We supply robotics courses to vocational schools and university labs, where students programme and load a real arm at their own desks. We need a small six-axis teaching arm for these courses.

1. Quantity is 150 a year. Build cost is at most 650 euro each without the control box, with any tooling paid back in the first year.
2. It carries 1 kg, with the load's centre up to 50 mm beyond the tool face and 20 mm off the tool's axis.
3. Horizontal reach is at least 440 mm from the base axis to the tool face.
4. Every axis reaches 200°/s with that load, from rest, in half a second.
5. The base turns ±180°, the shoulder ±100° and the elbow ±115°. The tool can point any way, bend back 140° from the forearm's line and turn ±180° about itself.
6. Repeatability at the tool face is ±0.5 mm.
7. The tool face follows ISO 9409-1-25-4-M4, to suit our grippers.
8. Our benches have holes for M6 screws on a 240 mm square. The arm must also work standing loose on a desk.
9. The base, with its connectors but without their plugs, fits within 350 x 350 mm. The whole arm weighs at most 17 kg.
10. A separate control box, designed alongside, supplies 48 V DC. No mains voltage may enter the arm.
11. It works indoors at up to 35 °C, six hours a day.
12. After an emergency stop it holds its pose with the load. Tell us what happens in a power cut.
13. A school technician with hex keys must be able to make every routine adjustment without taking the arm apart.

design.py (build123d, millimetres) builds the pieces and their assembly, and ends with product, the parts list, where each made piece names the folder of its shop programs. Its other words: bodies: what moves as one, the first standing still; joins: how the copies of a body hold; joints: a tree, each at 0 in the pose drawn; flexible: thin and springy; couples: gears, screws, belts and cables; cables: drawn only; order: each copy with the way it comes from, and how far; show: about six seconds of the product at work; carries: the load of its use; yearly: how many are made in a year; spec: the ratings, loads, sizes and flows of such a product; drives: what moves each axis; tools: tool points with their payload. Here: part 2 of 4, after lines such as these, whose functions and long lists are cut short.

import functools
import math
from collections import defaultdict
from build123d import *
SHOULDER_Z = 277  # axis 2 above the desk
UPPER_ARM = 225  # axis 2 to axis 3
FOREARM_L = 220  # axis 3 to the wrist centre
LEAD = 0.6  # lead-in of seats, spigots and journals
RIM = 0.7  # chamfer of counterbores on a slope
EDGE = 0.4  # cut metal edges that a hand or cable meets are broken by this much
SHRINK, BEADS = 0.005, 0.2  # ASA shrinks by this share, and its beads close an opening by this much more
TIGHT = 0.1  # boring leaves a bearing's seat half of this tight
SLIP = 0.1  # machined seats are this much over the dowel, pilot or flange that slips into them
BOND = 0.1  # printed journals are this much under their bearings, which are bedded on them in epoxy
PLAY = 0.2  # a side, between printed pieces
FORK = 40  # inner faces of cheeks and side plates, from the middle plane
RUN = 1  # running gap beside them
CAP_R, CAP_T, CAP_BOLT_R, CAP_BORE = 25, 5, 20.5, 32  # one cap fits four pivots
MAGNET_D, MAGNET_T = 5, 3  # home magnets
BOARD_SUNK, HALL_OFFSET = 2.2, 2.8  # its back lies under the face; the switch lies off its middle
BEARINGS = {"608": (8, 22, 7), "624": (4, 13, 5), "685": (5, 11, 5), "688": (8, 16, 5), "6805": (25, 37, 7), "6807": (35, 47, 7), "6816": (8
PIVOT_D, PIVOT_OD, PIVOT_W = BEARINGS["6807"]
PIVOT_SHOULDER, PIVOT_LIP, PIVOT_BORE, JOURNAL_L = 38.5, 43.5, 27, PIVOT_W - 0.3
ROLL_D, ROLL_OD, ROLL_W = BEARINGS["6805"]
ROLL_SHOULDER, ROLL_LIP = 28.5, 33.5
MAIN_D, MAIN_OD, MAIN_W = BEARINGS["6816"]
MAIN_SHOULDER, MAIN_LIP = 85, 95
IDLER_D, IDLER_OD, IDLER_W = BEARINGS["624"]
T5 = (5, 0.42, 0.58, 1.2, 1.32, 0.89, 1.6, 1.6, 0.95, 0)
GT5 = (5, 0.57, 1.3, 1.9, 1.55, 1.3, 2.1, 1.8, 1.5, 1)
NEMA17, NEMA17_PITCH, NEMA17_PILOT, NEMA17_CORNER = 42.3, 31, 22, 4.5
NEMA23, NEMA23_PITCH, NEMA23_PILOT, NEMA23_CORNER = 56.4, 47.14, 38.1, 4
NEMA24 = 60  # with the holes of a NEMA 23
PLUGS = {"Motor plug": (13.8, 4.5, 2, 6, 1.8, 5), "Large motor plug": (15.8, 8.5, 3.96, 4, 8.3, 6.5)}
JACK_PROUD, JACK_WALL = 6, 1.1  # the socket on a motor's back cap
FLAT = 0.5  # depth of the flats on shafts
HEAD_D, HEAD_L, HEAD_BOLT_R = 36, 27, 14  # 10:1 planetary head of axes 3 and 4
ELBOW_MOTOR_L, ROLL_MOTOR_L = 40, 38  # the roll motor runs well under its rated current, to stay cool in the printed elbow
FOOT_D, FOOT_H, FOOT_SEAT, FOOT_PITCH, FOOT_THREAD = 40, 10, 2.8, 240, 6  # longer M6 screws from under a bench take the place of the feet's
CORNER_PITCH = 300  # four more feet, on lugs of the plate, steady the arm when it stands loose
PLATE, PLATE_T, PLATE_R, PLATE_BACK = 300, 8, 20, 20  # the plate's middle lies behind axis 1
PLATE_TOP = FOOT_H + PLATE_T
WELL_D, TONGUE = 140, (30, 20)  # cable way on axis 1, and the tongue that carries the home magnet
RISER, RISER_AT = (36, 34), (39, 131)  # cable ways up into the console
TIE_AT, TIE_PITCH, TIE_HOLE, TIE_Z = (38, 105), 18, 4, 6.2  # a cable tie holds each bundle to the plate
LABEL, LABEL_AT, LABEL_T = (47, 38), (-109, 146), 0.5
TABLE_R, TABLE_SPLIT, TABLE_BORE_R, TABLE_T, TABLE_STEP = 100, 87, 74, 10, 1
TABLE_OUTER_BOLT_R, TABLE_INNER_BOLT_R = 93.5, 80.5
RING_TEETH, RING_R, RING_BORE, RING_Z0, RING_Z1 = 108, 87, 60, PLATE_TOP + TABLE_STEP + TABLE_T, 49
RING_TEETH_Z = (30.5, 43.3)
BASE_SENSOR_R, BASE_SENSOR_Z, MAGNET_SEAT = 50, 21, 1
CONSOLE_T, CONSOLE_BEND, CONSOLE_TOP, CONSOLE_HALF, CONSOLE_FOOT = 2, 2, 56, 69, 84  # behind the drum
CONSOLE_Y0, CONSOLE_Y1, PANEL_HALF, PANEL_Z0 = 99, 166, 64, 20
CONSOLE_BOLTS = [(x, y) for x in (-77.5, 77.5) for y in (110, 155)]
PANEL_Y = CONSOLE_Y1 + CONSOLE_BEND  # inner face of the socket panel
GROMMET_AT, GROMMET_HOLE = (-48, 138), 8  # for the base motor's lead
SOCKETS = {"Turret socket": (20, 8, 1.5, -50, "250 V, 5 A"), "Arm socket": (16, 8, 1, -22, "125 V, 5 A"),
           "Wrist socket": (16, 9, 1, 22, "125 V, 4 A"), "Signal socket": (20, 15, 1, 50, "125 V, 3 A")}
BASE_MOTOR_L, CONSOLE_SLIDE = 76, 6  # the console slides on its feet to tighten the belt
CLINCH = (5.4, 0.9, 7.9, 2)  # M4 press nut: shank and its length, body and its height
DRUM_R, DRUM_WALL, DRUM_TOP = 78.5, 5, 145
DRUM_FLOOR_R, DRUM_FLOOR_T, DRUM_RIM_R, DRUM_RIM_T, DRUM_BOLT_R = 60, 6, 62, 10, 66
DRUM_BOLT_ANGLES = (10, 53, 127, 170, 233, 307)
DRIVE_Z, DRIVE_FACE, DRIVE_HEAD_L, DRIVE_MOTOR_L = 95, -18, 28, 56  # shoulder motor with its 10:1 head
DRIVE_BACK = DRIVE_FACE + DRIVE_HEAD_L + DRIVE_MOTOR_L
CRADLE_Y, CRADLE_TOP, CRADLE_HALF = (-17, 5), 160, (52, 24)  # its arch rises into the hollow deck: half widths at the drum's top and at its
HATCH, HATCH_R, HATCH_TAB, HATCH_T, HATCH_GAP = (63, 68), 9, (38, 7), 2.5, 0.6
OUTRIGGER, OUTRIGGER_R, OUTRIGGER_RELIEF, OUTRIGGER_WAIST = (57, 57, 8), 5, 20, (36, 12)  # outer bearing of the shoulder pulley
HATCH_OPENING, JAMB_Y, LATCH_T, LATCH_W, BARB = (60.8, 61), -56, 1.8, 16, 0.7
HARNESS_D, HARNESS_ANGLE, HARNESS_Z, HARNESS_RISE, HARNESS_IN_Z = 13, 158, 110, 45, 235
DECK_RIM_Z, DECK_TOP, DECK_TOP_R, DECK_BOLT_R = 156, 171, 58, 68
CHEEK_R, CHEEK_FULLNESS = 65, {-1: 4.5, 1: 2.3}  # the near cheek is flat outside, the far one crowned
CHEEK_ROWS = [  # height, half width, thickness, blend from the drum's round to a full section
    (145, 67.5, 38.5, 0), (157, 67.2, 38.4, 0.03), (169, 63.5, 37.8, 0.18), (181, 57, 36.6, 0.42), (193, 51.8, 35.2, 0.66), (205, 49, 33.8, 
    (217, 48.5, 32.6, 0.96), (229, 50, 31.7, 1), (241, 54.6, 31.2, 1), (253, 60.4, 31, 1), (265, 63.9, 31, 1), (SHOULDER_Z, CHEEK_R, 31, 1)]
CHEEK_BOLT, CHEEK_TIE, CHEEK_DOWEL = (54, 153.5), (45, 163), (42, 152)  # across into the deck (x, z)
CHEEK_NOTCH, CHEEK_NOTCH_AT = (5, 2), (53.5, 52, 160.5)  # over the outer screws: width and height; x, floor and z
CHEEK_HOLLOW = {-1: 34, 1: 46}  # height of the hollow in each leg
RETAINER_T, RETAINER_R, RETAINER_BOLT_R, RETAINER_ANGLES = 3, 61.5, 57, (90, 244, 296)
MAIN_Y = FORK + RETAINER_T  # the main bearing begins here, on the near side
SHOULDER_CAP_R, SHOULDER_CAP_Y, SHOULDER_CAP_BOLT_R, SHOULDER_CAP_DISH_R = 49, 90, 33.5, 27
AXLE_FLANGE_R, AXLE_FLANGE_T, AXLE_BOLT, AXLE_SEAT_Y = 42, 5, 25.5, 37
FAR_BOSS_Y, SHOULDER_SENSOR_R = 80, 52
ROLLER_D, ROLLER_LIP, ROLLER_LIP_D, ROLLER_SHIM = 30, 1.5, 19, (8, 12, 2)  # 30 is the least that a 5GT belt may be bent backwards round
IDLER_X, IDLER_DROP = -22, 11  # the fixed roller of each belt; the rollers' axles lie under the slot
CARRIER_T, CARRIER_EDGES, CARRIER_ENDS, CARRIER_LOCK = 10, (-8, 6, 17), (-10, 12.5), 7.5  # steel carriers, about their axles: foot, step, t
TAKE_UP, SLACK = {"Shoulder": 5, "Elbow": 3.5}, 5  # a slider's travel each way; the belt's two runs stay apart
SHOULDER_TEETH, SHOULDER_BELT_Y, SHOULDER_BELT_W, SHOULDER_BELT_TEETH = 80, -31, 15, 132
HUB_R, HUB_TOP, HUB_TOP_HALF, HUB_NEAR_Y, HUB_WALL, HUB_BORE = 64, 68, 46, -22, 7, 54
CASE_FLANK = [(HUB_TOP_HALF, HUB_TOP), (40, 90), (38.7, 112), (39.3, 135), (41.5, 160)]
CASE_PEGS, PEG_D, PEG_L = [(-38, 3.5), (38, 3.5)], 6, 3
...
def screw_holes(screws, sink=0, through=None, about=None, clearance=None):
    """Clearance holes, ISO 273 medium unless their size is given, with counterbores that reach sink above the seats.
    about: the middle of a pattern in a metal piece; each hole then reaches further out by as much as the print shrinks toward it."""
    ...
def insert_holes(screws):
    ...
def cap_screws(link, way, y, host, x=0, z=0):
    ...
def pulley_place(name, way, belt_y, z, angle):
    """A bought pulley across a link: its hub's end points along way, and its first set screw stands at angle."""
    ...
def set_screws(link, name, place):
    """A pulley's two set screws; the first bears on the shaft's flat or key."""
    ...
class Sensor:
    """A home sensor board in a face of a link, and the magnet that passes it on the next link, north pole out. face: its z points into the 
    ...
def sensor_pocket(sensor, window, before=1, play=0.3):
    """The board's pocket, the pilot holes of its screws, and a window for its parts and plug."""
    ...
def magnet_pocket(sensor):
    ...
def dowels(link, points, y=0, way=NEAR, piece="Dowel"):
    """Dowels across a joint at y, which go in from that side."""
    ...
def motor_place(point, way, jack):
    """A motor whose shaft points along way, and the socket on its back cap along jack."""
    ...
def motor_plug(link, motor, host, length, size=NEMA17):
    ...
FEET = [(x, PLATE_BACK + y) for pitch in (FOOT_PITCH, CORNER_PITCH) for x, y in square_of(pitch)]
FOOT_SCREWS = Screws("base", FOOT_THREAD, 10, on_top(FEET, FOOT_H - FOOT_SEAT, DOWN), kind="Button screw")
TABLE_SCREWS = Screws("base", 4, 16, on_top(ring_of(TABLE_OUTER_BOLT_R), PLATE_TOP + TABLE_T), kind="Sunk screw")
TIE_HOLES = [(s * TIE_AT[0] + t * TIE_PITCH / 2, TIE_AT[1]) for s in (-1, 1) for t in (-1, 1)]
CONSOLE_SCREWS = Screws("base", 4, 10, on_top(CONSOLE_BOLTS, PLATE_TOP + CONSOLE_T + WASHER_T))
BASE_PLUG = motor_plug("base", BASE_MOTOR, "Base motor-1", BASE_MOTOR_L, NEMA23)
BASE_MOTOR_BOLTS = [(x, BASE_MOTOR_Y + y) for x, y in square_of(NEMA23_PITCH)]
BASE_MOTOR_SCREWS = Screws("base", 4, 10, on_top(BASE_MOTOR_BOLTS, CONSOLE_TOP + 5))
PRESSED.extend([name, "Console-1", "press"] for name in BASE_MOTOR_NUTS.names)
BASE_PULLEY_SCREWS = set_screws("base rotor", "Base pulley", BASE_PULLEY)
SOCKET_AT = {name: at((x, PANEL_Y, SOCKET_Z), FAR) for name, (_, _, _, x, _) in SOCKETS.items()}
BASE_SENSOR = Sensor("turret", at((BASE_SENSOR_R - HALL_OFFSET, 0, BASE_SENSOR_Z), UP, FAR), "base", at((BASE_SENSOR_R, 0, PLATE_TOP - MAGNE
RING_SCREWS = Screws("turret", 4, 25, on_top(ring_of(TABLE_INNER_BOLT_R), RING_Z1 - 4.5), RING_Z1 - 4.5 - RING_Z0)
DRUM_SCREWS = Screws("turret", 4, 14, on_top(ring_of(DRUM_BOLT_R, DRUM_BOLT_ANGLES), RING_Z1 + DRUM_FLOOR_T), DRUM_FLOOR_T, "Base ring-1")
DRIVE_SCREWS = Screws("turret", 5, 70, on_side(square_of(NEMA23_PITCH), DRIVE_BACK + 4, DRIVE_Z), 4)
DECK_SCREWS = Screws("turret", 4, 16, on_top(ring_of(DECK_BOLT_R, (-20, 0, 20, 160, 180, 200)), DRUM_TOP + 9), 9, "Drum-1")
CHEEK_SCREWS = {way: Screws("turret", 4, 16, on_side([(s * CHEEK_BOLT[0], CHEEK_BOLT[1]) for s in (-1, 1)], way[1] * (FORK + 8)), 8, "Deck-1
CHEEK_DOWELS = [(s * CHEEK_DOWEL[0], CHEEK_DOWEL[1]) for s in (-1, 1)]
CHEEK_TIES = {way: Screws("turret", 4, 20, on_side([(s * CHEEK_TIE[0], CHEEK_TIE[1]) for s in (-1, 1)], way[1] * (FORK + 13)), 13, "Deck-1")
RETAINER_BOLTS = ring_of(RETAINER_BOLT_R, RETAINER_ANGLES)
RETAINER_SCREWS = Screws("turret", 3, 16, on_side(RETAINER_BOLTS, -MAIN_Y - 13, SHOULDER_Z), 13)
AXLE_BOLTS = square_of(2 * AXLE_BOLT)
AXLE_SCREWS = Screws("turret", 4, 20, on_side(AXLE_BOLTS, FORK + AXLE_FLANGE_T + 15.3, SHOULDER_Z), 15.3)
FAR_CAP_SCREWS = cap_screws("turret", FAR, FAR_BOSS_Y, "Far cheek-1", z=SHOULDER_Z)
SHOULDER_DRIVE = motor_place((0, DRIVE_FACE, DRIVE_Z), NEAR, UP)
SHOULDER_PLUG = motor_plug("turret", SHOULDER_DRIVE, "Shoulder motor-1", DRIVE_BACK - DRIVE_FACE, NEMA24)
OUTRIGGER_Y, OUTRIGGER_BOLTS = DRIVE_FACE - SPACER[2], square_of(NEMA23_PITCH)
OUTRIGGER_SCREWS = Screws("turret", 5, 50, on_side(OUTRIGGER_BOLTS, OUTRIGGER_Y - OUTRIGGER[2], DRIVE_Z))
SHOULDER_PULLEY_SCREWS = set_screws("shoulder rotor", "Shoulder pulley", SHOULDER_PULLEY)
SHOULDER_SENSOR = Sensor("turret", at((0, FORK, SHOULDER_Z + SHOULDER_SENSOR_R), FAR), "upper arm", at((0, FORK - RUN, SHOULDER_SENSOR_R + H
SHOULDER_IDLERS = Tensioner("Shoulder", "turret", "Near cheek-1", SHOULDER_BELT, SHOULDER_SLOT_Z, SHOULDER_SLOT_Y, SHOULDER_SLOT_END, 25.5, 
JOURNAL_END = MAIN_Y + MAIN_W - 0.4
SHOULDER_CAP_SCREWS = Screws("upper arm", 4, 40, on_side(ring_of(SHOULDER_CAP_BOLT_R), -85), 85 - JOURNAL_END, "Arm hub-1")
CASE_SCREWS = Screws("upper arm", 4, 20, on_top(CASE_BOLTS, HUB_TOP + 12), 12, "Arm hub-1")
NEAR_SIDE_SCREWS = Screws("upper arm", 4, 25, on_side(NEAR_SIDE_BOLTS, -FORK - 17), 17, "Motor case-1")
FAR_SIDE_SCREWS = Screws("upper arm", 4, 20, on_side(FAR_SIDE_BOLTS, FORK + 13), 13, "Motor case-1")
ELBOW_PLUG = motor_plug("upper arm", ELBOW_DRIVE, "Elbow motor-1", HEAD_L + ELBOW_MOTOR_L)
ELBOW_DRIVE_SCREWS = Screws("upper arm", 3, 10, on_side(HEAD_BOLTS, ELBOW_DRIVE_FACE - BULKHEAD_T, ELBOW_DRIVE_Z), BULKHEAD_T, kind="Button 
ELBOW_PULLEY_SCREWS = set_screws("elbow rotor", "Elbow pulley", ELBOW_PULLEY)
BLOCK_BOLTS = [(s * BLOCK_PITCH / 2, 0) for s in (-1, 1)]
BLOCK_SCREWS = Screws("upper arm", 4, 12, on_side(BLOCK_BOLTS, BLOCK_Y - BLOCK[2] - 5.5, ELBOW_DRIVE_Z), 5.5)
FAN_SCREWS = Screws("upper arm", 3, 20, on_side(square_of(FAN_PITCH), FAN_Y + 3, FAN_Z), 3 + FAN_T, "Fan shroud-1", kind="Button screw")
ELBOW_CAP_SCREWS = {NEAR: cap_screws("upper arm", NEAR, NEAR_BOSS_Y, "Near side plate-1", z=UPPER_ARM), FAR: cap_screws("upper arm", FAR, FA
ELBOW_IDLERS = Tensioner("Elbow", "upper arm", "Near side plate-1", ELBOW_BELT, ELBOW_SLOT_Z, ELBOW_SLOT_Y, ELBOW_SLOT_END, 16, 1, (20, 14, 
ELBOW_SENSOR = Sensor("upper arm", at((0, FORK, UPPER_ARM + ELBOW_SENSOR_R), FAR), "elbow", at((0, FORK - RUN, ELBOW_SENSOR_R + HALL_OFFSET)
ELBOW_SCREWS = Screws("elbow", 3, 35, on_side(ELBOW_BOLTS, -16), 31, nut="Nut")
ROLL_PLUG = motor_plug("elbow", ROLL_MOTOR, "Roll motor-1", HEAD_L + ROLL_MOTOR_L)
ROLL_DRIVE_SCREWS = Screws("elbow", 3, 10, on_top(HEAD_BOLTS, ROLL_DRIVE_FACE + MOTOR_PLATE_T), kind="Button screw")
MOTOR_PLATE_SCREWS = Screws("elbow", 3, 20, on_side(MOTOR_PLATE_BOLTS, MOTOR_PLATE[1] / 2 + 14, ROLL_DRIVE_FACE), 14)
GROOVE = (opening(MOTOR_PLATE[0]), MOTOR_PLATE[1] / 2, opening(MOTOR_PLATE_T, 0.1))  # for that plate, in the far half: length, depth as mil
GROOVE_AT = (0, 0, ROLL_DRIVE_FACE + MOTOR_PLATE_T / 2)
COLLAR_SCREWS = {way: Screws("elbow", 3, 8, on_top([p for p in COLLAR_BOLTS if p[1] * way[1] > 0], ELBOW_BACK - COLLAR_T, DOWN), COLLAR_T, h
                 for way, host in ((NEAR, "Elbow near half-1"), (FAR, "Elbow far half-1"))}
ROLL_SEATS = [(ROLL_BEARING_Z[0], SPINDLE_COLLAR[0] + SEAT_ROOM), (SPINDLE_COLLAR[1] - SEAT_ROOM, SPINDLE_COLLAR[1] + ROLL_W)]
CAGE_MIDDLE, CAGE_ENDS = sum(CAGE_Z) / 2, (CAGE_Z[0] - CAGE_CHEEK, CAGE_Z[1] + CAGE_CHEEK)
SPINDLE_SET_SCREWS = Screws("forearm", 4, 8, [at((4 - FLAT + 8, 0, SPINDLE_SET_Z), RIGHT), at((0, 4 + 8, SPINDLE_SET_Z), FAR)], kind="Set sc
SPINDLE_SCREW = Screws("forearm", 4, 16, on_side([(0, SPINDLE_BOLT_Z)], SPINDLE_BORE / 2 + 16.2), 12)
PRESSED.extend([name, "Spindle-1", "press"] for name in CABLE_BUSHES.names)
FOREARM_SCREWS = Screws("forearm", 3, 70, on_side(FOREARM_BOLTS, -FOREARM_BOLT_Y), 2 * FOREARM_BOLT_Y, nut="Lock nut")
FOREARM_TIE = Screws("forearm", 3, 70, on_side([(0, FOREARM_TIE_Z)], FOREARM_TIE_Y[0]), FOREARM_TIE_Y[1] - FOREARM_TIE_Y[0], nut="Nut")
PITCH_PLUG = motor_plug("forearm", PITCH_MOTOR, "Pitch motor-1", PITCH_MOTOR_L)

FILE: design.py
PITCH_MOTOR_SCREWS = Screws("forearm", 3, 8, on_side(square_of(NEMA17_PITCH), PITCH_MOTOR_FACE + PITCH_BULKHEAD_T, PITCH_MOTOR_Z), PITCH_BULKHEAD_T)
PITCH_PULLEY = pulley_place("Wrist pulley", NEAR, FIRST_BELT_Y, PITCH_MOTOR_Z, FIRST_BELT.groove(1))
PITCH_PULLEY_SCREWS = set_screws("pitch rotor", "Wrist pulley", PITCH_PULLEY)
COUNTER_PULLEY = pulley_place("Wide wrist pulley", NEAR, -SECOND_BELT_Y, COUNTER_Z, SECOND_BELT.groove(1))
COUNTER_PULLEY_SCREWS = set_screws("countershaft", "Wide wrist pulley", COUNTER_PULLEY)
COUNTER = Pos(0, 0, COUNTER_Z) * Rot(0, -SECOND_BELT.groove(1), 0)  # the countershaft's flats face its x
PULLEY_HUB = at((0, WRIST_SIDE + SHIM_T, 0), FAR, UP)  # in the large pulley
PULLEY_HUB_HOLES = [at((0, 0, PULLEY_HUB_SET), (*way, 0), UP) for way in ring_of(1, (90, 330))]  # the first screw bears on the shaft's flat
LARGE_SET_SCREWS = Screws("countershaft", 3, 5, [COUNTER * PULLEY_HUB * hole * Pos(0, 0, COUNTER_D / 2 - flat + 5) for hole, flat in zip(PULLEY_HUB_HOLES, (FLAT, 0))], kind="Set screw")
SHIMS = Parts("Shim", "countershaft", [at((0, w[1] * WRIST_SIDE, COUNTER_Z), w) for w in (NEAR, FAR)])
WRIST_IDLER = [(WRIST_IDLER_X, WRIST_IDLER_Z)]
WRIST_IDLER_Y = WRIST_SIDE + SHIM_T
WRIST_WASHER_Y = WRIST_IDLER_Y - IDLER_SHIM[2] - LARGE_WASHER[2]
WRIST_IDLER_SCREW = Screws("forearm", 4, 25, on_side(WRIST_IDLER, -WRIST_IDLER_Y - 3 * IDLER_W))
WRIST_IDLER_SLIDER = Parts("Wrist slider", "forearm", on_side(WRIST_IDLER, -WRIST_SLIDER_Y, way=FAR))
WRIST_IDLER_WASHER = Parts("Large washer", "forearm", on_side(WRIST_IDLER, -WRIST_WASHER_Y))
WRIST_IDLER_SHIM = Parts("Idler shim", "forearm", on_side(WRIST_IDLER, IDLER_SHIM[2] - WRIST_IDLER_Y))
WRIST_IDLERS = [Parts("Idler bearing 624", "forearm", on_side(WRIST_IDLER, -WRIST_IDLER_Y - k * IDLER_W)) for k in range(3)]
WRIST_JACK_X = WRIST_IDLER_X + IDLER_D / 2 + WRIST_JACK_L
WRIST_JACK = Screws("forearm", 3, WRIST_JACK_L, [at((WRIST_JACK_X, WRIST_JACK_Y, WRIST_IDLER_Z), RIGHT)], WRIST_JACK_X - WRIST_LUG_X, "Forearm near half-1", kind="Set screw")
WRIST_CAP_SCREWS = cap_screws("forearm", FAR, WRIST_BOSS_Y, "Forearm far half-1", z=FOREARM_L)
LOOP_IN = Vector(polar(-1, LOOP_ANGLE)[0], 0, polar(-1, LOOP_ANGLE)[1])
SLEEVE_GROMMET = Parts("Sleeve grommet", "forearm", [at(Vector(0, LOOP_Y, FOREARM_L) - LOOP_IN * (CAP_R + 0.5), -LOOP_IN, FAR)])
PRESSED.append([SLEEVE_GROMMET.names[0], "Forearm far half-1", "press"])

# Wrist
WRIST_SCREWS = Screws("wrist", 3, 50, on_side(WRIST_BOLTS, -23.5), 46.2, nut="Nut")
WRIST_PINS = dowels("wrist", WRIST_DOWELS)
WRIST_HUB_SCREWS = Screws("wrist", 3, 25, on_side(ring_of(WRIST_HUB_BOLT_R, range(WRIST_HUB_ANGLE, 360, 90)), 1.5 - WRIST_HUB_Y), WRIST_HUB_Y - 1.5 - WRIST_HUB_JOINT, "Wrist near half-1")
TOOL_MOTOR = motor_place((0, 0, TOOL_MOTOR_FACE), UP, LEFT)
TOOL_PLUG = motor_plug("wrist", TOOL_MOTOR, "Tool motor-1", TOOL_MOTOR_L)
TOOL_SET_SCREW = Screws("flange", 3, 12, [at((14, 0, TOOL_SET_Z), RIGHT)], kind="Set screw")
TOOL_BOLTS = ring_of(TOOL_BOLT_R)
TOOL_SENSOR = Sensor("wrist", at((0, TOOL_SENSOR_Y, TOOL_SENSOR_Z), FAR), "flange", at((0, ROLL_D / 2 - 0.3, TOOL_SENSOR_Z + HALL_OFFSET), FAR))
PITCH_SENSOR = Sensor("wrist", at((0, WRIST_HALF, -PITCH_SENSOR_R), NEAR), "forearm", at((0, WRIST_HALF + RUN / 2, FOREARM_L - PITCH_SENSOR_R - HALL_OFFSET), NEAR))


class Bearing:
    """A ball bearing between two links, placed on the first. It goes into its seat, or onto its shaft, against its own z."""

    def __init__(self, size, outer_link, inner_link, place):
        self.link, self.places = outer_link, [place]
        self.outer = Parts(f"Bearing {size} outer ring", outer_link, [place])
        self.inner = Parts(f"Bearing {size} inner ring", inner_link, [FRAME[inner_link].inverse() * FRAME[outer_link] * place])
        self.names = self.outer.names + self.inner.names


def inward(way, y, z):
    """The place of a bearing whose outer side lies y from the middle plane."""
    return at((0, way[1] * y, z), (0, -way[1], 0))


MAIN_BEARING = Bearing("6816", "turret", "upper arm", inward(NEAR, MAIN_Y + MAIN_W, SHOULDER_Z))
AXLE_BEARING = Bearing("6807", "upper arm", "turret", at((0, AXLE_SEAT_Y - PIVOT_W, 0), FAR))
ELBOW_BEARINGS = {way: Bearing("6807", "upper arm", "elbow", inward(way, ELBOW_BEARING_Y + PIVOT_W, UPPER_ARM)) for way in (NEAR, FAR)}
BLOCK_BEARING = Bearing("688", "upper arm", "elbow rotor", inward(NEAR, BEARINGS["688"][2] - BLOCK_Y, ELBOW_DRIVE_Z))
OUTRIGGER_BEARING = Bearing("6901", "turret", "shoulder rotor", inward(NEAR, BEARINGS["6901"][2] - OUTRIGGER_Y, DRIVE_Z))
ROLL_BEARINGS = [Bearing("6805", "elbow", "forearm", at((0, 0, z), way)) for z, way in zip(SPINDLE_COLLAR, (DOWN, UP))]
WRIST_BEARINGS = {way: Bearing("6807", "forearm", "wrist", inward(way, WRIST_BEARING_Y + PIVOT_W, FOREARM_L)) for way in (NEAR, FAR)}
COUNTER_BEARINGS = {way: Bearing("685", "forearm", "countershaft", at((0, way[1] * (WRIST_SIDE - BEARINGS["685"][2]), COUNTER_Z), way)) for way in (NEAR, FAR)}
TOOL_BEARING = Bearing("6805", "wrist", "flange", at((0, 0, TOOL_BEARING_Z + ROLL_W), DOWN))


# ---------------------------------------------------------------- base
def make_base_plate():
    with BuildPart() as plate:
        with BuildSketch(Plane.XY.offset(FOOT_H)):
            with Locations((0, PLATE_BACK)):
                RectangleRounded(PLATE, PLATE, PLATE_R)
                for angle in (45, 135):  # their ends are the lugs of the corner feet
                    SlotCenterToCenter(CORNER_PITCH * math.sqrt(2), FOOT_D, rotation=angle)
            Circle(WELL_D / 2, mode=CUT)
            with Locations((BASE_SENSOR_R + TONGUE[0] / 2 - 6, 0)):
                RectangleRounded(*TONGUE, 4)
            with Locations(*[(s * RISER_AT[0], RISER_AT[1]) for s in (-1, 1)]):
                RectangleRounded(*RISER, 6, mode=CUT)
        extrude(amount=PLATE_T)
        chamfer(plate.edges().filter_by(Plane.XY), EDGE)
        rods(on_top(FEET, FOOT_H), FOOT_THREAD, 0, PLATE_T)  # M6
        rods(on_top(ring_of(TABLE_OUTER_BOLT_R) + CONSOLE_BOLTS, FOOT_H), 4, 0, PLATE_T)  # M4
        rods(on_top(TIE_HOLES, FOOT_H), TIE_HOLE, 0, PLATE_T)
        drilled(Pos(BASE_SENSOR_R, 0, PLATE_TOP), MAGNET_D + 0.1, MAGNET_SEAT)
    return plate.part


def make_rating_plate():
    with BuildPart() as label:
        with BuildSketch():
            RectangleRounded(*LABEL, 2)
        extrude(amount=LABEL_T)
    return label.part


def make_console():
    """Carries the base motor and the sockets"""
    t, r, low, top = CONSOLE_T, CONSOLE_BEND, PLATE_TOP, CONSOLE_TOP
    with BuildPart() as console:
        with BuildSketch(side(CONSOLE_Y1)) as hat:
            half = [(CONSOLE_HALF - t, top - t), (CONSOLE_HALF - t, low), (CONSOLE_FOOT, low), (CONSOLE_FOOT, low + t), (CONSOLE_HALF, low + t), (CONSOLE_HALF, top)]
            Polygon(*half, *[(-x, z) for x, z in half[::-1]], align=None)
            for (x, z), radius in ((half[0], r), (half[1], r + t), (half[4], r), (half[5], r + t)):
                fillet([v for v in hat.vertices() if math.dist((abs(v.X), v.Y), (x, z)) < 0.01], radius)
        extrude(amount=CONSOLE_Y1 - CONSOLE_Y0)
        with BuildSketch(Plane.YZ) as panel:
            corner = [(PANEL_Y, top - t), (PANEL_Y + t, top)]
            Polygon((CONSOLE_Y1 - 1, top - t), corner[0], (PANEL_Y, PANEL_Z0), (PANEL_Y + t, PANEL_Z0), corner[1], (CONSOLE_Y1 - 1, top), align=None)
            for point, radius in zip(corner, (r, r + t)):
                fillet([v for v in panel.vertices() if math.dist((v.X, v.Y), point) < 0.01], radius)
        extrude(amount=PANEL_HALF, both=True)
        with BuildSketch(Plane.XY.offset(low)):
            with Locations(*CONSOLE_BOLTS):
                SlotCenterToCenter(CONSOLE_SLIDE, CLEARANCE[4], rotation=90)
        extrude(amount=t, mode=CUT)
        rods(on_top([(0, BASE_MOTOR_Y)], top), NEMA23_PILOT + 0.4, 0, -t)
        rods(on_top(BASE_MOTOR_BOLTS, top), CLINCH[0], 0, -t)
        for name, (size, *_) in SOCKETS.items():
            rods([SOCKET_AT[name]], size + PLAY, 0, t)
        rods(on_top([GROMMET_AT], top), GROMMET_HOLE, 0, -t)
    return console.part


# ---------------------------------------------------------------- turret
def make_base_ring():
    web, z0, z1 = RING_Z0 + 5, *RING_TEETH_Z
    with BuildPart() as ring:
        turn([(RING_BORE / 2, RING_Z0), (TABLE_BORE_R - 5, RING_Z0), (TABLE_BORE_R - 5, RING_Z0 - 3), *spigot(2 * TABLE_BORE_R - BOND, RING_Z0, RING_Z0 - 3)[::-1],
              (RING_R - 0.4, RING_Z0), (RING_R - 0.4, z0), (TABLE_INNER_BOLT_R, z0), (TABLE_INNER_BOLT_R, z1), (RING_R, z1), (RING_R, RING_Z1 - 1), (RING_R - 1, RING_Z1),
              *spigot(2 * (DRUM_FLOOR_R - PLAY), RING_Z1, RING_Z1 + 3), (DRUM_FLOOR_R - 4, RING_Z1 + 3), (DRUM_FLOOR_R - 4, web), (RING_BORE / 2, web)])
        with BuildSketch(Plane.XY.offset(z0)):
            add(toothed(T5, RING_TEETH, SHRINK))
            Circle(TABLE_BORE_R, mode=CUT)
        extrude(amount=z1 - z0)
        block((-15, 15), (-9, 9), (0, RING_Z0 - BASE_SENSOR_Z + 1), place=BASE_SENSOR.face)
        sensor_pocket(BASE_SENSOR, web - BASE_SENSOR_Z + 1)
        screw_holes(RING_SCREWS, 6, about=(0, 0, RING_Z1))
        insert_holes(DRUM_SCREWS)
    return ring.part


def hatch_outline(grow):
    with BuildSketch() as outline:
        with Locations((0, DRIVE_Z - 1)):
            RectangleRounded(HATCH[0] + 2 * grow, HATCH[1] + 2 * grow, HATCH_R + grow)
            with Locations((0, HATCH[1] / 2)):
                RectangleRounded(HATCH_TAB[0] + 2 * grow, 2 * (HATCH_TAB[1] + grow), 4 + grow)
    return outline.sketch


def hatch_shell(grow, outer):
    """The hatch's outline on the drum's wall, from its seat out to that radius."""
    with BuildPart() as shell:
        extrude(side(0) * hatch_outline(grow), DRUM_R + 5)
        turn([(DRUM_R - HATCH_T, RING_Z1), (outer, RING_Z1), (outer, DRUM_TOP), (DRUM_R - HATCH_T, DRUM_TOP)], mode=KEEP)
    return shell.part


HARNESS_OUT = Rot(0, 0, HARNESS_ANGLE) * Pos(DRUM_R, 0, HARNESS_Z) * Rot(0, 90 - HARNESS_RISE, 0)

def make_drum():
    inner, floor, rim = DRUM_R - DRUM_WALL, RING_Z1 + DRUM_FLOOR_T, DRUM_TOP - DRUM_RIM_T
    jamb, play, (plug_w, *_, plug_back) = HATCH_OPENING[0] / 2, (opening(NEMA24) - NEMA24) / 2, PLUGS["Large motor plug"]
    with BuildPart() as drum:
        turn([*mouth(2 * DRUM_FLOOR_R, RING_Z1, floor), (inner, floor), (inner, rim - inner + DRUM_RIM_R), *mouth(2 * DRUM_RIM_R, DRUM_TOP, rim)[::-1],
              (DRUM_R - LEAD, DRUM_TOP), (DRUM_R, DRUM_TOP - LEAD), (DRUM_R, RING_Z1)])
        for width, (y0, y1), top in ((2 * DRUM_R, CRADLE_Y, DRUM_TOP), (NEMA24 + 2.4, (DRIVE_BACK, DRUM_R), rim)):  # cradle and back pad of the shoulder motor
            with BuildSketch(Plane.XY.offset(floor)):
                with Locations((0, (y0 + y1) / 2)):
                    Rectangle(width, y1 - y0)
                Circle(inner + 2, mode=KEEP)
            extrude(amount=top - floor)
        with BuildSketch(side(CRADLE_Y[1])):  # the belt draws the gear head up against this arch with 570 N: 2 MPa across the layers, and 0.05 of lift
            half = [(CRADLE_HALF[0], DRUM_TOP), (CRADLE_HALF[1], CRADLE_TOP)]
            Polygon(*half, *[(-x, z) for x, z in half[::-1]], align=None)
        extrude(amount=CRADLE_Y[1] - CRADLE_Y[0])
        for s in (-1, 1):  # jambs for the hatch's latches
            block((s * jamb, s * (jamb + 4)), (-inner + 4, JAMB_Y), (DRIVE_Z - LATCH_W / 2 - 3, DRIVE_Z + LATCH_W / 2 + 3))
        motor_pocket(Pos(0, 0, -play) * SHOULDER_DRIVE, DRIVE_BACK - DRIVE_FACE, play, NEMA24, NEMA23_CORNER)  # all its play lies under and beside the head
        way = plug_w + 2 * JACK_WALL + 3  # the motor's socket passes under the hatch's tab, and its plug comes from above
        extrude(side(DRIVE_BACK) * rounded_rectangle(0, DRIVE_Z + NEMA24 / 2, way, 2 * (JACK_PROUD + 0.75), 2), DRIVE_BACK + DRUM_R, mode=CUT)
        block((-way / 2, way / 2), (DRIVE_BACK - 2 * plug_back, DRIVE_BACK), (DRIVE_Z, DRUM_TOP), CUT)
        with BuildSketch(side(JAMB_Y)):
            with Locations((0, DRIVE_Z)):
                RectangleRounded(*HATCH_OPENING, 4)
        extrude(amount=DRUM_R, mode=CUT)
        add(hatch_shell(HATCH_GAP, DRUM_R + 1), mode=CUT)
        screw_holes(DRIVE_SCREWS, 10, about=(0, DRIVE_BACK, DRIVE_Z))
        screw_holes(DRUM_SCREWS)
        for angle in DRUM_BOLT_ANGLES:  # notches for the driver
            extrude(Pos(0, 0, DRUM_TOP) * Rot(0, 0, angle) * slot(DRUM_RIM_R - 4, DRUM_BOLT_R, 0, 9), DRUM_TOP - rim + 12, dir=DOWN, mode=CUT)
        insert_holes(DECK_SCREWS)
        rods([HARNESS_OUT], HARNESS_D + 5, -18, 12)
        rods(on_side([(11, rim - 4)], DRUM_R), 7, 1, -14)  # vent
    return drum.part


def make_hatch():
    x, root = HATCH_OPENING[0] / 2 - 0.3, -DRUM_R + 7.2
    with BuildPart() as hatch:
        add(hatch_shell(0, DRUM_R))
        with BuildSketch(Plane.XY.offset(DRIVE_Z)):  # two latches, whose 45 degree ramps let go at 35 N
            barb = [(x, JAMB_Y - 0.3), (x + 0.3 + BARB, JAMB_Y + BARB), (x + 0.3 + BARB, JAMB_Y + 1.4), (x - 0.5, JAMB_Y + 5)]
            Polygon((x - LATCH_T, root), (x, root), *barb, (x - LATCH_T, JAMB_Y + 5), align=None)
            mirror(about=Plane.YZ)
        extrude(amount=LATCH_W / 2, both=True)
        top = DRIVE_Z - 1 + HATCH[1] / 2 + HATCH_TAB[1]
        block((-5, 5), (1.4 - DRUM_R, 4 - DRUM_R), (top - 3, top), CUT)  # a blade goes in behind the tab
    return hatch.part


def make_deck():
    with BuildPart() as deck:
        turn([(0, DRUM_TOP - 3), *spigot(2 * (DRUM_RIM_R - PLAY), DRUM_TOP, DRUM_TOP - 3)[::-1], (DRUM_R - LEAD, DRUM_TOP), (DRUM_R, DRUM_TOP + LEAD),
              (DRUM_R, DECK_RIM_Z), (DRUM_R - 5, DECK_RIM_Z + 6), (DECK_TOP_R, DECK_TOP), (0, DECK_TOP)])
        block((-DRUM_R - 1, DRUM_R + 1), (-FORK, FORK), (DRUM_TOP - 5, DECK_TOP + 1), KEEP)
        with BuildSketch(Plane.XY.offset(DECK_TOP - 5)):  # hollow underside
            RectangleRounded(76, 68, 6)
            RectangleRounded(108, 50, 6)
        extrude(amount=-DECK_TOP, mode=CUT)
        block((-18, 18), (-FORK, SHOULDER_BELT_Y + SHOULDER_BELT_W / 2 + 3), (DRUM_TOP - 5, DECK_TOP), CUT)  # belt way
        block((-DRUM_R, DRUM_R), (CRADLE_Y[0] - RUN, CRADLE_Y[1] + RUN), (DRUM_TOP - 5, DRUM_TOP), CUT)  # the spigot stops short of the drum's cradle
        with BuildSketch(Plane.XY.offset(DECK_TOP)):  # vents
            with Locations((-50, 0), (50, 0)):
                SlotOverall(16, 4, rotation=90)
        extrude(amount=-6, mode=CUT)
        screw_holes(DECK_SCREWS, 20)
        for screws in (*CHEEK_TIES.values(), *CHEEK_SCREWS.values()):
            insert_holes(screws)
        dowel_holes(core_seats(CHEEK_DOWELS))
    return deck.part


def cheek_section(z, half, thick, blend, s, way):
    """Half of a cheek's level section, from its crown to the inner face."""
    _, foot_half, foot_thick, _ = CHEEK_ROWS[0]
    points, n = [], CHEEK_FULLNESS[way[1]]
    for k in range(9):
        v, u = polar(1, 90 * k / 8)
        a, b = (u * foot_half) ** 2 + (v * foot_thick) ** 2, FORK * v * foot_thick
        on_drum = (math.sqrt(b * b + a * (DRUM_R ** 2 - FORK ** 2)) - b) / a
        r = on_drum + ((u ** n + v ** n) ** (-1 / n) - on_drum) * blend
        points.append(Vector(s * half * u * r, way[1] * (FORK + thick * v * r * (k < 8)), z))
    ends = [Vector(points[1].X - points[0].X, 0, 0), points[8] * 1.5 - points[7] * 2 + points[6] * 0.5]
    return Edge.make_spline(points, ends, parameters=list(range(9)), scale=False)


def cheek_body(way):
    """A cheek: its leg grows out of the drum's round, and its head is turned about axis 2."""
    y, wires = way[1] * FORK, []
    for row in CHEEK_ROWS:
        left, right = cheek_section(*row, -1, way), cheek_section(*row, 1, way)
        wires.append(Wire([right, Edge.make_line(right @ 1, left @ 1), left.reversed()]))
    centre = Vector(0, y, SHOULDER_Z)
    if way == NEAR:
        head = Solid.revolve(Face(Wire([right, Edge.make_line(right @ 1, centre), Edge.make_line(centre, right @ 0)])), 180, Axis(centre, NEAR))
    else:
        with BuildPart() as crown:  # the leg's crown runs on to the top, where the rim rounds it off
            with BuildSketch(Plane.XY.offset(SHOULDER_Z)):
                with BuildLine():
                    rim = ThreePointArc((CHEEK_R + 0.4, FORK - 1), (CHEEK_R - 3, FORK + 19), (CHEEK_R - 16, FORK + 34))
                    Polyline(rim @ 1, (0, FORK + 34), (0, FORK - 1), rim @ 0)
                make_face()
            revolve(axis=Axis(centre, NEAR))
            extrude(Face(wires[-1]), 2 * CHEEK_R, dir=UP, mode=KEEP)
        head = crown.part
    return Solid.make_loft(wires).fuse(head)


def break_rims(part):
    """Chamfers the rims that the last cut left on a curved face."""
    chamfer(part.edges(Select.NEW).filter_by(GeomType.BSPLINE), RIM)


def cheek_foot(cheek, way):
    """The hollow leg, the dowels and the screws of either cheek."""
    s = way[1]
    extrude(Plane.XY.offset(DRUM_TOP) * rounded_rectangle(0, s * 54.5, 68, 19, 5), CHEEK_HOLLOW[s], dir=UP, mode=CUT)
    block((-3.5, 3.5), (s * 60, s * 80), (CHEEK_TIE[1] - 2, CHEEK_TIE[1] + 0.4), CUT)
    (wide, tall), (x, y, z) = CHEEK_NOTCH, CHEEK_NOTCH_AT
    for middle in (-x, x):
        block((middle - wide / 2, middle + wide / 2), (s * y, s * 80), (z - tall / 2, z + tall / 2), CUT)
    dowel_holes(flank_seats(CHEEK_DOWELS, way))
    for screws in (CHEEK_SCREWS[way], CHEEK_TIES[way]):
        screw_holes(screws, 30)
        break_rims(cheek)


def rounded_rectangle(x, y, w, h, r):
    with BuildSketch() as outline:
        with Locations((x, y)):
            RectangleRounded(w, h, r)
    return outline.sketch


def slot(x0, x1, y, w):
    with BuildSketch() as outline:
        with Locations(((x0 + x1) / 2, y)):
            SlotCenterToCenter(x1 - x0, w)
    return outline.sketch


def carrier_outline(left, step, right, play=0):
    """A roller's carrier, about its axle. A slider's top is cut back to the step, where the jack screw bears."""
    foot, ledge, top = CARRIER_EDGES
    with BuildSketch() as outline:
        for end, height in ((step, top), (right, ledge)):
            with Locations((left - play, foot - play)):
                Rectangle(end - left + 2 * play, height - foot + 2 * play, align=Align.MIN)
        if not play:
            fillet(outline.vertices(), 1.5)
    return outline.sketch


def tensioner_slot(idlers):
    """The recess, the slot, the fixed carrier's pocket, the slider's track and the jack screw's hole."""
    z, lock, (left, step, right), take_up = idlers.z, IDLER_X + CARRIER_LOCK, idlers.ends, TAKE_UP[idlers.name]
    extrude(side(-idlers.seat_y) * slot(lock - 1, idlers.end, z, LARGE_WASHER[1] + 0.5), 20, mode=CUT)
    extrude(side(-FORK) * slot(idlers.x + idlers.lock_x[0] - take_up, idlers.end, z, CLEARANCE[4]), 40, mode=CUT)
    rods(on_side([(lock, z)], -FORK), CLEARANCE[4], 0, 40)
    extrude(idlers.carrier.places[0] * carrier_outline(*CARRIER_ENDS, CARRIER_ENDS[1], PLAY), CARRIER_T, dir=NEAR, mode=CUT)
    extrude(idlers.slider.places[0] * carrier_outline(left - take_up, step + SLACK, right + SLACK, PLAY), CARRIER_T, dir=NEAR, mode=CUT)
    for x0, x1 in ((IDLER_X - 0.5, IDLER_X + 0.5), (idlers.x - take_up, idlers.x + SLACK)):  # room for the axles' tips
        extrude(side(-FORK) * slot(x0, x1, z - IDLER_DROP, 9), CARRIER_T + 2, mode=CUT)
    rods(idlers.jack.mouths, 5, 10, -INSERT_L[4] - 1)
    rods(idlers.jack.mouths, CLEARANCE[4], 0, -20)


def make_near_cheek():
    with BuildPart() as cheek:
        add(cheek_body(NEAR))
        lip, recess = MAIN_Y + MAIN_W, opening(2 * RETAINER_R) / 2
        bore([(recess, FORK - 1), (recess, MAIN_Y), *mouth(MAIN_OD - TIGHT, MAIN_Y, lip), (MAIN_LIP / 2, lip), (MAIN_LIP / 2, lip + 4),
              (SHOULDER_CAP_R + 2, lip + 4), (SHOULDER_CAP_R + 2, SHOULDER_CAP_Y)], pivot(NEAR, z=SHOULDER_Z))
        cheek_foot(cheek, NEAR)
        tensioner_slot(SHOULDER_IDLERS)
        screw_holes(RETAINER_SCREWS, 20, about=(0, -FORK, SHOULDER_Z))
        break_rims(cheek)
    return cheek.part


def cap_seat(y, floor):
    return mouth(CAP_BORE, y, floor)


def make_far_cheek():
    axis, flange = pivot(FAR, z=SHOULDER_Z), FORK + AXLE_FLANGE_T
    with BuildPart() as cheek:
        add(cheek_body(FAR))
        turn([(0, 62), (40, 62), (33, 70.5), (29, 75), (CAP_R + 2, FAR_BOSS_Y), (0, FAR_BOSS_Y)], axis)
        bore([*mouth(2 * AXLE_FLANGE_R + SLIP, FORK, flange), *cap_seat(FAR_BOSS_Y, flange)[::-1]], axis)
        with BuildSketch(side(flange + 5)):  # cable room
            with Locations((0, SHOULDER_Z)):
                RectangleRounded(34, 2 * SHOULDER_SENSOR_R + 10, 6)
                RectangleRounded(72, 38, 6)
        extrude(amount=-14, mode=CUT)
        with BuildSketch(side(60)):  # the harness comes in here
            with Locations((0, HARNESS_IN_Z)):
                RectangleRounded(24, 22, 3)
            with Locations((0, 179)):
                SlotOverall(15, 9, rotation=90)
        extrude(amount=-30, mode=CUT)
        cheek_foot(cheek, FAR)
        screw_holes(AXLE_SCREWS, 20, about=(0, FORK, SHOULDER_Z))
        insert_holes(FAR_CAP_SCREWS)
        sensor_pocket(SHOULDER_SENSOR, 12)
        rods(on_side(RETAINER_BOLTS[1:], 64, SHOULDER_Z), 4, 0, 15)  # two blind holes answer the near cheek's
        zero_mark(cheek, (0, 0, SHOULDER_Z + CHEEK_R - 3), FAR)
    return cheek.part


def make_retainer():
    """Holds the main bearing's outer ring in the near cheek"""
    with BuildPart() as retainer:
        with BuildSketch():
            Circle(RETAINER_R)
            Circle(MAIN_LIP / 2, mode=CUT)
            with Locations(*RETAINER_BOLTS):
                Circle(1.5, mode=CUT)  # M3
        extrude(amount=RETAINER_T)
    return retainer.part


AXLE_SHOULDER_Z = AXLE_FLANGE_T + FORK - AXLE_SEAT_Y
AXLE_L, AXLE_D = AXLE_SHOULDER_Z + PIVOT_W + 1, PIVOT_D - 0.01


def make_axle():
    """The hollow stub axle on the far side of axis 2"""
    with BuildPart() as axle:
        turn([(PIVOT_BORE / 2 + LEAD, 0), *spigot(2 * AXLE_FLANGE_R, AXLE_FLANGE_T, 0)[::-1], (PIVOT_SHOULDER / 2, AXLE_FLANGE_T), (PIVOT_SHOULDER / 2, AXLE_SHOULDER_Z),
              *spigot(AXLE_D, AXLE_SHOULDER_Z, AXLE_L), *mouth(PIVOT_BORE, AXLE_L, LEAD)])
        rods(on_top(AXLE_BOLTS, 0), 4, 0, AXLE_FLANGE_T)  # M4
    return axle.part


def make_carrier(ends, locks):
    """Holds a roller's axle"""
    with BuildPart() as carrier:
        extrude(carrier_outline(*ends), CARRIER_T)
        rods([Location()], 8, 0, CARRIER_T)  # M8
        rods(on_top([(x, IDLER_DROP) for x in locks], 0), 4, 0, CARRIER_T)  # M4
    return carrier.part


def make_idler_carrier():
    return make_carrier((*CARRIER_ENDS, CARRIER_ENDS[1]), [CARRIER_LOCK])


def make_shoulder_slider():
    return make_carrier(SHOULDER_IDLERS.ends, SHOULDER_IDLERS.lock_x)


def make_elbow_slider():
    return make_carrier(ELBOW_IDLERS.ends, ELBOW_IDLERS.lock_x)


ROLLER_BORE = BEARINGS["608"][1] - 0.08


def make_roller(width):
    """Runs on a belt's back; its bearings are pressed in up to the lip"""
    with BuildPart() as roller:
        turn([(ROLLER_LIP_D / 2, 0), (ROLLER_D / 2, 0), *spigot(ROLLER_D, ROLLER_LIP, width), *mouth(ROLLER_BORE, width, ROLLER_LIP), (ROLLER_LIP_D / 2, ROLLER_LIP)])
    return roller.part


def make_shoulder_roller():
    return make_roller(SHOULDER_IDLERS.width)


def make_elbow_roller():
    return make_roller(ELBOW_IDLERS.width)


def bearing_seat(size, relief, thick):
    _, seat, deep = BEARINGS[size]
    bore([(seat / 2 + 0.3, 0), (seat / 2, -0.3), (seat / 2, -deep), (relief / 2, -deep), (relief / 2, -thick)])


def make_outrigger():
    """Carries the shoulder drive's shaft beyond its pulley; its waist clears the hatch's latches"""
    with BuildPart() as plate:
        with BuildSketch():
            RectangleRounded(*OUTRIGGER[:2], OUTRIGGER_R)
            with GridLocations(2 * OUTRIGGER_WAIST[0], 0, 2, 1):
                Circle(OUTRIGGER_WAIST[1], mode=CUT)
        extrude(amount=-OUTRIGGER[2])
        bearing_seat("6901", OUTRIGGER_RELIEF, OUTRIGGER[2])
        rods(on_top(OUTRIGGER_BOLTS, 0), CLEARANCE[5], 0, -OUTRIGGER[2])
    return plate.part


def make_pivot_cap():
    with BuildPart() as cap:
        turn([(0, 1.5), (CAP_BORE / 2 - 2.5, 1.5), (CAP_BORE / 2 - 2.5, -2), *spigot(CAP_BORE - 2 * PLAY, 0, -2)[::-1], (CAP_R, 0), (CAP_R, CAP_T), (0, CAP_T)])
        fillet(cap.edges().filter_by(GeomType.CIRCLE).group_by(Axis.Z)[-1], 1)
        with Locations(*[(x, y, CAP_T) for x, y in ring_of(CAP_BOLT_R)]):
            CounterBoreHole(CLEARANCE[3] / 2, 3, CAP_T - 2)
    return cap.part


# ---------------------------------------------------------------- upper arm
def make_arm_hub():
    face, room = FORK - RUN, HUB_R - HUB_WALL
    seat = AXLE_SEAT_Y - PIVOT_W
    with BuildPart() as hub:
        with BuildSketch(side(face)):
            with BuildLine():
                x, z = polar(HUB_R, 17)
                Polyline((x, z), (HUB_TOP_HALF, HUB_TOP), (-HUB_TOP_HALF, HUB_TOP), (-x, z))
                ThreePointArc((-x, z), (0, -HUB_R), (x, z))
            make_face()
        extrude(amount=face - HUB_NEAR_Y)
        fillet([e for e in hub.faces().sort_by(Axis.Y)[-1].edges() if e.center().Z < HUB_TOP - 1], 3)
        teeth_across(GT5, SHOULDER_TEETH, HUB_NEAR_Y, 0.6 - FORK)
        turn([(0, 0), (MAIN_SHOULDER / 2, 0), (MAIN_SHOULDER / 2, MAIN_Y), *spigot(MAIN_D - BOND, MAIN_Y, JOURNAL_END), (0, JOURNAL_END)], pivot(NEAR))
        bore([*mouth(HUB_BORE, -JOURNAL_END, -32), (room - 2, -32), (room - 2, HUB_NEAR_Y), (room, HUB_NEAR_Y + 2), (room, face - HUB_WALL), (32, face - HUB_WALL), (30, seat - 4),
              (PIVOT_LIP / 2, seat - 4), (PIVOT_LIP / 2, seat), *mouth(PIVOT_OD - TIGHT, face, seat)[::-1]], pivot(FAR))
        for angle in (30, 150, 270):  # ribs
            block((33, room + 2), (-33, face - HUB_WALL + 1), (-2, 2), place=Rot(0, -angle, 0))
        block((-13, 13), (2, 28), (50, HUB_TOP), CUT)  # cable way
        for place in on_top(CASE_PEGS, HUB_TOP):
            turn([(0, -1), *spigot(PEG_D, -1, PEG_L), (0, PEG_L)], place)
        insert_holes(CASE_SCREWS)
        insert_holes(SHOULDER_CAP_SCREWS)
        magnet_pocket(SHOULDER_SENSOR)
    return hub.part


def make_shoulder_cap():
    clamp, r, top, dish = MAIN_Y + MAIN_W, SHOULDER_CAP_R, SHOULDER_CAP_Y, SHOULDER_CAP_DISH_R
    with BuildPart() as cap:
        with BuildSketch(Plane.XY):
            with BuildLine():
                wall = [(dish + 11, top), (dish, top), (dish - 0.7, top - 1.6), (0, top - 1.6), (0, top - 6), (23, top - 6), (23, clamp - 3),
                        *spigot(HUB_BORE - PLAY, clamp, clamp - 3)[::-1], (MAIN_SHOULDER / 2, clamp), (MAIN_SHOULDER / 2, clamp + 5), (r, clamp + 5), (r, top - 17)]
                Polyline(*[(x, -y) for x, y in wall])
                TangentArc((r, 17 - top), (dish + 11, -top), tangent=(0, -1))
            make_face()
        revolve(axis=Axis.Y)
        screw_holes(SHOULDER_CAP_SCREWS, 10)
    return cap.part


def make_motor_case():
    z, face = ELBOW_DRIVE_Z, ELBOW_DRIVE_FACE
    with BuildPart() as case:
        with BuildSketch(side(FORK)):
            with BuildLine():
                right, left = Spline(*CASE_FLANK), Spline(*[(-x, h) for x, h in CASE_FLANK])
                Line(right @ 0, left @ 0)
                Line(right @ 1, left @ 1)
            make_face()
        extrude(amount=2 * FORK)
        for s in (-1, 1):  # the part between the cheeks runs clear of them
            with BuildSketch(side(s * FORK)):
                with Locations((0, HUB_TOP)):
                    Rectangle(4 * HUB_TOP_HALF, 2 * (UPPER_ARM - HUB_TOP))
                add(side_outline(0), mode=CUT)
            extrude(amount=s * RUN, mode=CUT)
        elbow = [pivot(FAR, z=UPPER_ARM)]
        rods(elbow, 2 * EAR_R, -FORK, FORK)
        rods(elbow, 2 * CROTCH_R, -CROTCH_HALF, CROTCH_HALF)
        motor_pocket(at((0, face + HEAD_L - 1, z), NEAR), FORK, 0.5)
        bore([(HEAD_BOLT_R + 4.2, -FORK), (HEAD_BOLT_R + 4.2, face - BULKHEAD_T), ((NEMA17_PILOT + SLIP) / 2, face - BULKHEAD_T),
              ((NEMA17_PILOT + SLIP) / 2, face), (HEAD_D / 2 + 1, face), (HEAD_D / 2 + 1, face + HEAD_L)], pivot(FAR, z=z))
        block((-16, 16), (-FORK, face - BULKHEAD_T), (z, UPPER_ARM), CUT)  # belt way
        block((-13, 13), (2, 28), (HUB_TOP, HUB_TOP + 6), CUT)  # cable way
        block((-21, 21), (-16, FORK), (HUB_TOP + 5, z - 24), CUT)
        block((-21, 21), (FORK - RUN, FORK), (HUB_TOP, HUB_TOP + 5), CUT)
        block((-13, 13), (2, FORK), (z - 25, z - 20), CUT)
        block((-AIR_WAY[0] / 2, AIR_WAY[0] / 2), (1.5, FORK), (z - AIR_WAY[1] / 2, z + AIR_WAY[1] / 2), CUT)
        rods([at((0, 3.5, z + 7), RIGHT)], 6, -HUB_TOP_HALF, HUB_TOP_HALF)  # vents
        extrude(side(-CROTCH_HALF) * slot(IDLER_X, ELBOW_IDLERS.x + SLACK, ELBOW_SLOT_Z - IDLER_DROP, ROLLER_D + 2 * RUN), FORK, mode=CUT)  # room for the rollers
        dowel_holes(core_seats(SIDE_DOWELS))
        locating, clocking = on_top(CASE_PEGS, HUB_TOP)
        bore(mouth(PEG_D + PLAY, 0, PEG_L + 1), locating)
        extrude(clocking * slot(-PEG_FLOAT, PEG_FLOAT, 0, PEG_D + PLAY), PEG_L + 1, dir=UP, mode=CUT)
        extrude(clocking * slot(-PEG_FLOAT, PEG_FLOAT, 0, PEG_D + PLAY + 2 * LEAD), LEAD, taper=45, mode=CUT)
        screw_holes(ELBOW_DRIVE_SCREWS)
        screw_holes(CASE_SCREWS, 80, clearance=CASE_CLEARANCE)
        insert_holes(NEAR_SIDE_SCREWS)
        insert_holes(FAR_SIDE_SCREWS)
    return case.part


def side_wire(inset):
    """The outline of a side plate, about axis 2."""
    low, waist, top = SIDE_END_R - inset, SIDE_WAIST[0] - inset, ELBOW_R - inset
    flank = lambda s: [Vector(s * low, SIDE_END_Z), Vector(s * waist, SIDE_WAIST[1]), Vector(s * top, UPPER_ARM)][::s]
    rise = lambda s: Edge.make_spline(flank(s), [Vector(0, s * 60)] * 2, parameters=[0, 1, 2], scale=False)
    return Wire([rise(1), Edge.make_three_point_arc((top, UPPER_ARM), (0, UPPER_ARM + top), (-top, UPPER_ARM)),
                 rise(-1), Edge.make_three_point_arc((-low, SIDE_END_Z), (0, SIDE_END_Z - low), (low, SIDE_END_Z))])


def side_outline(inset):
    return Face(side_wire(inset))


def side_body(way, thickness):
    """A side plate: flat inside, with a rounded edge and an outer face that rises toward the elbow."""
    low, high = thickness
    wires = []
    for share, inset in SIDE_EDGE:
        lean = math.degrees(math.atan(share * (high - low) / (UPPER_ARM - SIDE_END_Z)))
        level = Pos(0, way[1] * (FORK + share * high), UPPER_ARM) * Rot(90 - way[1] * lean, 0, 0) * Pos(0, -UPPER_ARM)
        wires.append(side_wire(inset).moved(level))
    return Solid.make_loft(wires)


def elbow_bearing_seat():
    end = ELBOW_BEARING_Y + PIVOT_W
    return [*mouth(PIVOT_OD - TIGHT, FORK, end), (PIVOT_LIP / 2, end)]


def make_near_side_plate():
    axis, outer = pivot(NEAR, z=UPPER_ARM), FORK + NEAR_SIDE_T[1]
    with BuildPart() as plate:
        add(side_body(NEAR, NEAR_SIDE_T))
        turn([(0, outer - 6), (40, outer - 6), (33, outer + 1), (28.5, outer + 5), (CAP_R + 0.5, NEAR_BOSS_Y), (0, NEAR_BOSS_Y)], axis)
        bore([*elbow_bearing_seat(), (PIVOT_LIP / 2, outer - 3), *cap_seat(NEAR_BOSS_Y, outer - 3)[::-1]], axis)
        with BuildSketch(side(-FORK)):  # room for the pulley and its bearing block
            with Locations((0, ELBOW_DRIVE_Z)):
                Circle(15.5)
            with Locations((0, 84)):
                RectangleRounded(28, 20, 5)
            with Locations((0, 139)):
                RectangleRounded(28, 14, 5)
            with Locations((0, 187)):
                RectangleRounded(62, 16, 5)
        extrude(amount=8, mode=CUT)
        with BuildSketch(side(-FORK)):
            with Locations((0, ELBOW_DRIVE_Z)):
                RectangleRounded(opening(BLOCK[0]), opening(BLOCK[1]), BLOCK_R)
        extrude(amount=-BLOCK_Y - FORK + BLOCK[2], mode=CUT)
        tensioner_slot(ELBOW_IDLERS)
        screw_holes(NEAR_SIDE_SCREWS, 15)
        screw_holes(BLOCK_SCREWS, 10)
        insert_holes(ELBOW_CAP_SCREWS[NEAR])
        dowel_holes(flank_seats(SIDE_DOWELS, NEAR))
        zero_mark(plate, (0, 0, SIDE_END_Z - SIDE_END_R + 9), NEAR)
    return plate.part


def fan_pocket(inset):
    with BuildSketch() as pocket:
        with Locations((0, FAN_Z)):
            RectangleRounded(FAN + 1 - 2 * inset, FAN + 1 - 2 * inset, 3)
        with Locations((0, FAN_Z + 19)):
            RectangleRounded(22 - 2 * inset, 19 - 2 * inset, 2)
    return pocket.sketch


def make_fan_shroud():
    """Takes the fan's screws, and leads its air down the far side plate"""
    with BuildPart() as shroud:
        with BuildSketch(side(SHROUD_Y)):
            add(fan_pocket(0.3))
            with Locations((0, UPPER_ARM - EAR_R + 4)):
                Rectangle(DUCT_W - 1.6, 10)
        extrude(amount=-SHROUD_T)
        rods(FAN_SCREWS.mouths, SHROUD_POST, 0, SHROUD_Y + FAN_T - FAN_Y, Mode.ADD)
        insert_holes(FAN_SCREWS)
    return shroud.part


def make_far_side_plate():
    axis, outer = pivot(FAR, z=UPPER_ARM), FORK + FAR_SIDE_T[1]
    with BuildPart() as plate:
        add(side_body(FAR, FAR_SIDE_T))
        turn([(0, outer - 8), (34, outer - 8), (32.5, outer - 1), (29, outer + 4), (CAP_R + 2, FAR_BOSS_Y), (0, FAR_BOSS_Y)], axis)
        bore([*elbow_bearing_seat(), (PIVOT_LIP / 2, 53), (40, 53), (40, 59), (30, outer - 6), (22, outer - 0.5), *cap_seat(FAR_BOSS_Y, outer - 0.5)[::-1]], axis)
        with BuildSketch(side(FORK)):  # room for the motor's back and the cables
            with Locations((0, ELBOW_DRIVE_Z)):
                add(motor_outline(NEMA17, NEMA17_CORNER, 0.5))
                Rectangle(*AIR_WAY)
            with Locations((0, 117)):
                RectangleRounded(DUCT_W, 78, 8)
        extrude(amount=-DUCT_DEEP, mode=CUT)
        for r, deep in PLUG_ROOM:
            with BuildSketch(side(FORK)):
                with Locations((0, SIDE_END_Z)):
                    Circle(r)
                    Rectangle(PLUG_ROOM_W, SIDE_END_R, align=(Align.CENTER, Align.MAX), mode=KEEP)
            extrude(amount=-deep, mode=CUT)
        extrude(side(FORK) * fan_pocket(0), FORK - FAN_Y, mode=CUT)
        with BuildSketch(side(FAN_Y)):  # grille
            with Locations(*[(2.6 * i, FAN_Z + 4 * j) for i in range(-5, 6) for j in range(-4, 5) if (i + j) % 2 == 0 and (abs(i) < 4 or abs(j) < 3)]):
                Polygon((1.7, 0), (0.5, 2), (-0.5, 2), (-1.7, 0), (-0.5, -2), (0.5, -2), align=None)
        extrude(amount=-15, mode=CUT)
        screw_holes(FAR_SIDE_SCREWS, 15)
        for x, z in FAR_SIDE_BOLTS[::2]:  # the lower counterbores run out into the rounded edge
            extrude(side(FORK + 14.5) * slot(*sorted((x, 2 * x)), z, 8.2), -12, mode=CUT)
        screw_holes(FAN_SCREWS, 10, 3)
        insert_holes(ELBOW_CAP_SCREWS[FAR])
        sensor_pocket(ELBOW_SENSOR, 15)
        dowel_holes(flank_seats(SIDE_DOWELS, FAR))
    return plate.part


def make_bearing_block():
    """Carries the elbow drive's shaft beyond its pulley"""
    with BuildPart() as part:
        with BuildSketch():
            RectangleRounded(*BLOCK[:2], BLOCK_R)
        extrude(amount=-BLOCK[2])
        bearing_seat("688", BLOCK_RELIEF, BLOCK[2])
        rods(on_top(BLOCK_BOLTS, 0), 4, 0, -BLOCK[2])  # M4
    return part.part

# ---------------------------------------------------------------- elbow
def elbow_half(way):
    """The barrel, the neck and the motor's sleeve, hollowed for the roll drive."""
    face, end = FORK - RUN, ELBOW_BEARING_Y + JOURNAL_L
    add(rounded_body(ELBOW_ROWS))
    with BuildSketch(Plane.YZ) as step:
        Polygon((ELBOW_NEAR_Y + 0.3, -30), (ELBOW_NEAR_Y + 0.3, NECK_STEP[0]), (ELBOW_NEAR_Y - 6, NECK_STEP[1]), (ELBOW_NEAR_Y - 6, -30), align=None)
    extrude(step.sketch, ELBOW_R, both=True, mode=CUT)
    turn([(0, ELBOW_NEAR_Y), (ELBOW_R - 1, ELBOW_NEAR_Y), (ELBOW_R, ELBOW_NEAR_Y + 1), (ELBOW_R, face - 1), (ELBOW_R - 1, face), (0, face)], pivot(FAR))
    if way == NEAR:
        teeth_across(GT5, ELBOW_TEETH, ELBOW_NEAR_Y, 0.6 - FORK)
    turn([(0, 20), (PIVOT_SHOULDER / 2, 20), (PIVOT_SHOULDER / 2, ELBOW_BEARING_Y), *spigot(PIVOT_D - BOND, ELBOW_BEARING_Y, end), (0, end)], pivot(way))
    bore(mouth(PIVOT_BORE, end, 0), pivot(way))
    extrude(side(face - ELBOW_WALL) * barrel_room(), face - ELBOW_NEAR_Y - 2 * ELBOW_WALL, mode=CUT)
    bore([(HEAD_D / 2 + 0.5, ROLL_DRIVE_FACE - HEAD_L), (HEAD_D / 2 + 0.5, 0), (ROLL_LIP / 2, 0),
          *[point for z0, z1 in ROLL_SEATS for point in ((ROLL_LIP / 2, z0), (ROLL_OD / 2, z0), (ROLL_OD / 2, z1), (ROLL_LIP / 2, z1))], (ROLL_LIP / 2, SEAM + 1)])
    motor_pocket(Pos(0, 0, ROLL_DRIVE_FACE - HEAD_L + 1), ROLL_MOTOR_L, (opening(NEMA17) - NEMA17) / 2)
    x, y, near = GROOVE[0] / 2, GROOVE[1], -opening(MOTOR_PLATE[1]) / 2  # the plate is screwed to the milled floor of the far groove
    block((-x, x), (near, y), (-GROOVE[2] / 2, GROOVE[2] / 2), CUT, Pos(GROOVE_AT))
    block((-7, 7), (near, y), (ROLL_DRIVE_FACE, 0), CUT)  # the groove opens into the hollow pivot
    (low, high), (bottom, top), outer = CAGE_Z, CAGE_ENDS, CAGE_R + CAGE_WALL
    rods([Location()], 2 * outer, bottom, top, Mode.ADD)  # the cage of the leads' clock spring, square where it meets the near wall
    block((-outer, outer), (-outer, 0), CAGE_ENDS)
    bore([(CAGE_LIPS[0], bottom), (CAGE_LIPS[0], low), (CAGE_R, low), (CAGE_R, high), (CAGE_LIPS[1], high), (CAGE_LIPS[1], top)])
    keep_half(way, ELBOW_DOWELS, ELBOW_PINCH)
    insert_holes(COLLAR_SCREWS[way])


def barrel_room():
    with BuildSketch() as room:
        Circle(ELBOW_R - ELBOW_WALL)
        with Locations((0, sum(BARREL_ROOM_Z) / 2)):
            Rectangle(2 * ELBOW_R, BARREL_ROOM_Z[1] - BARREL_ROOM_Z[0], mode=KEEP)
    return room.sketch
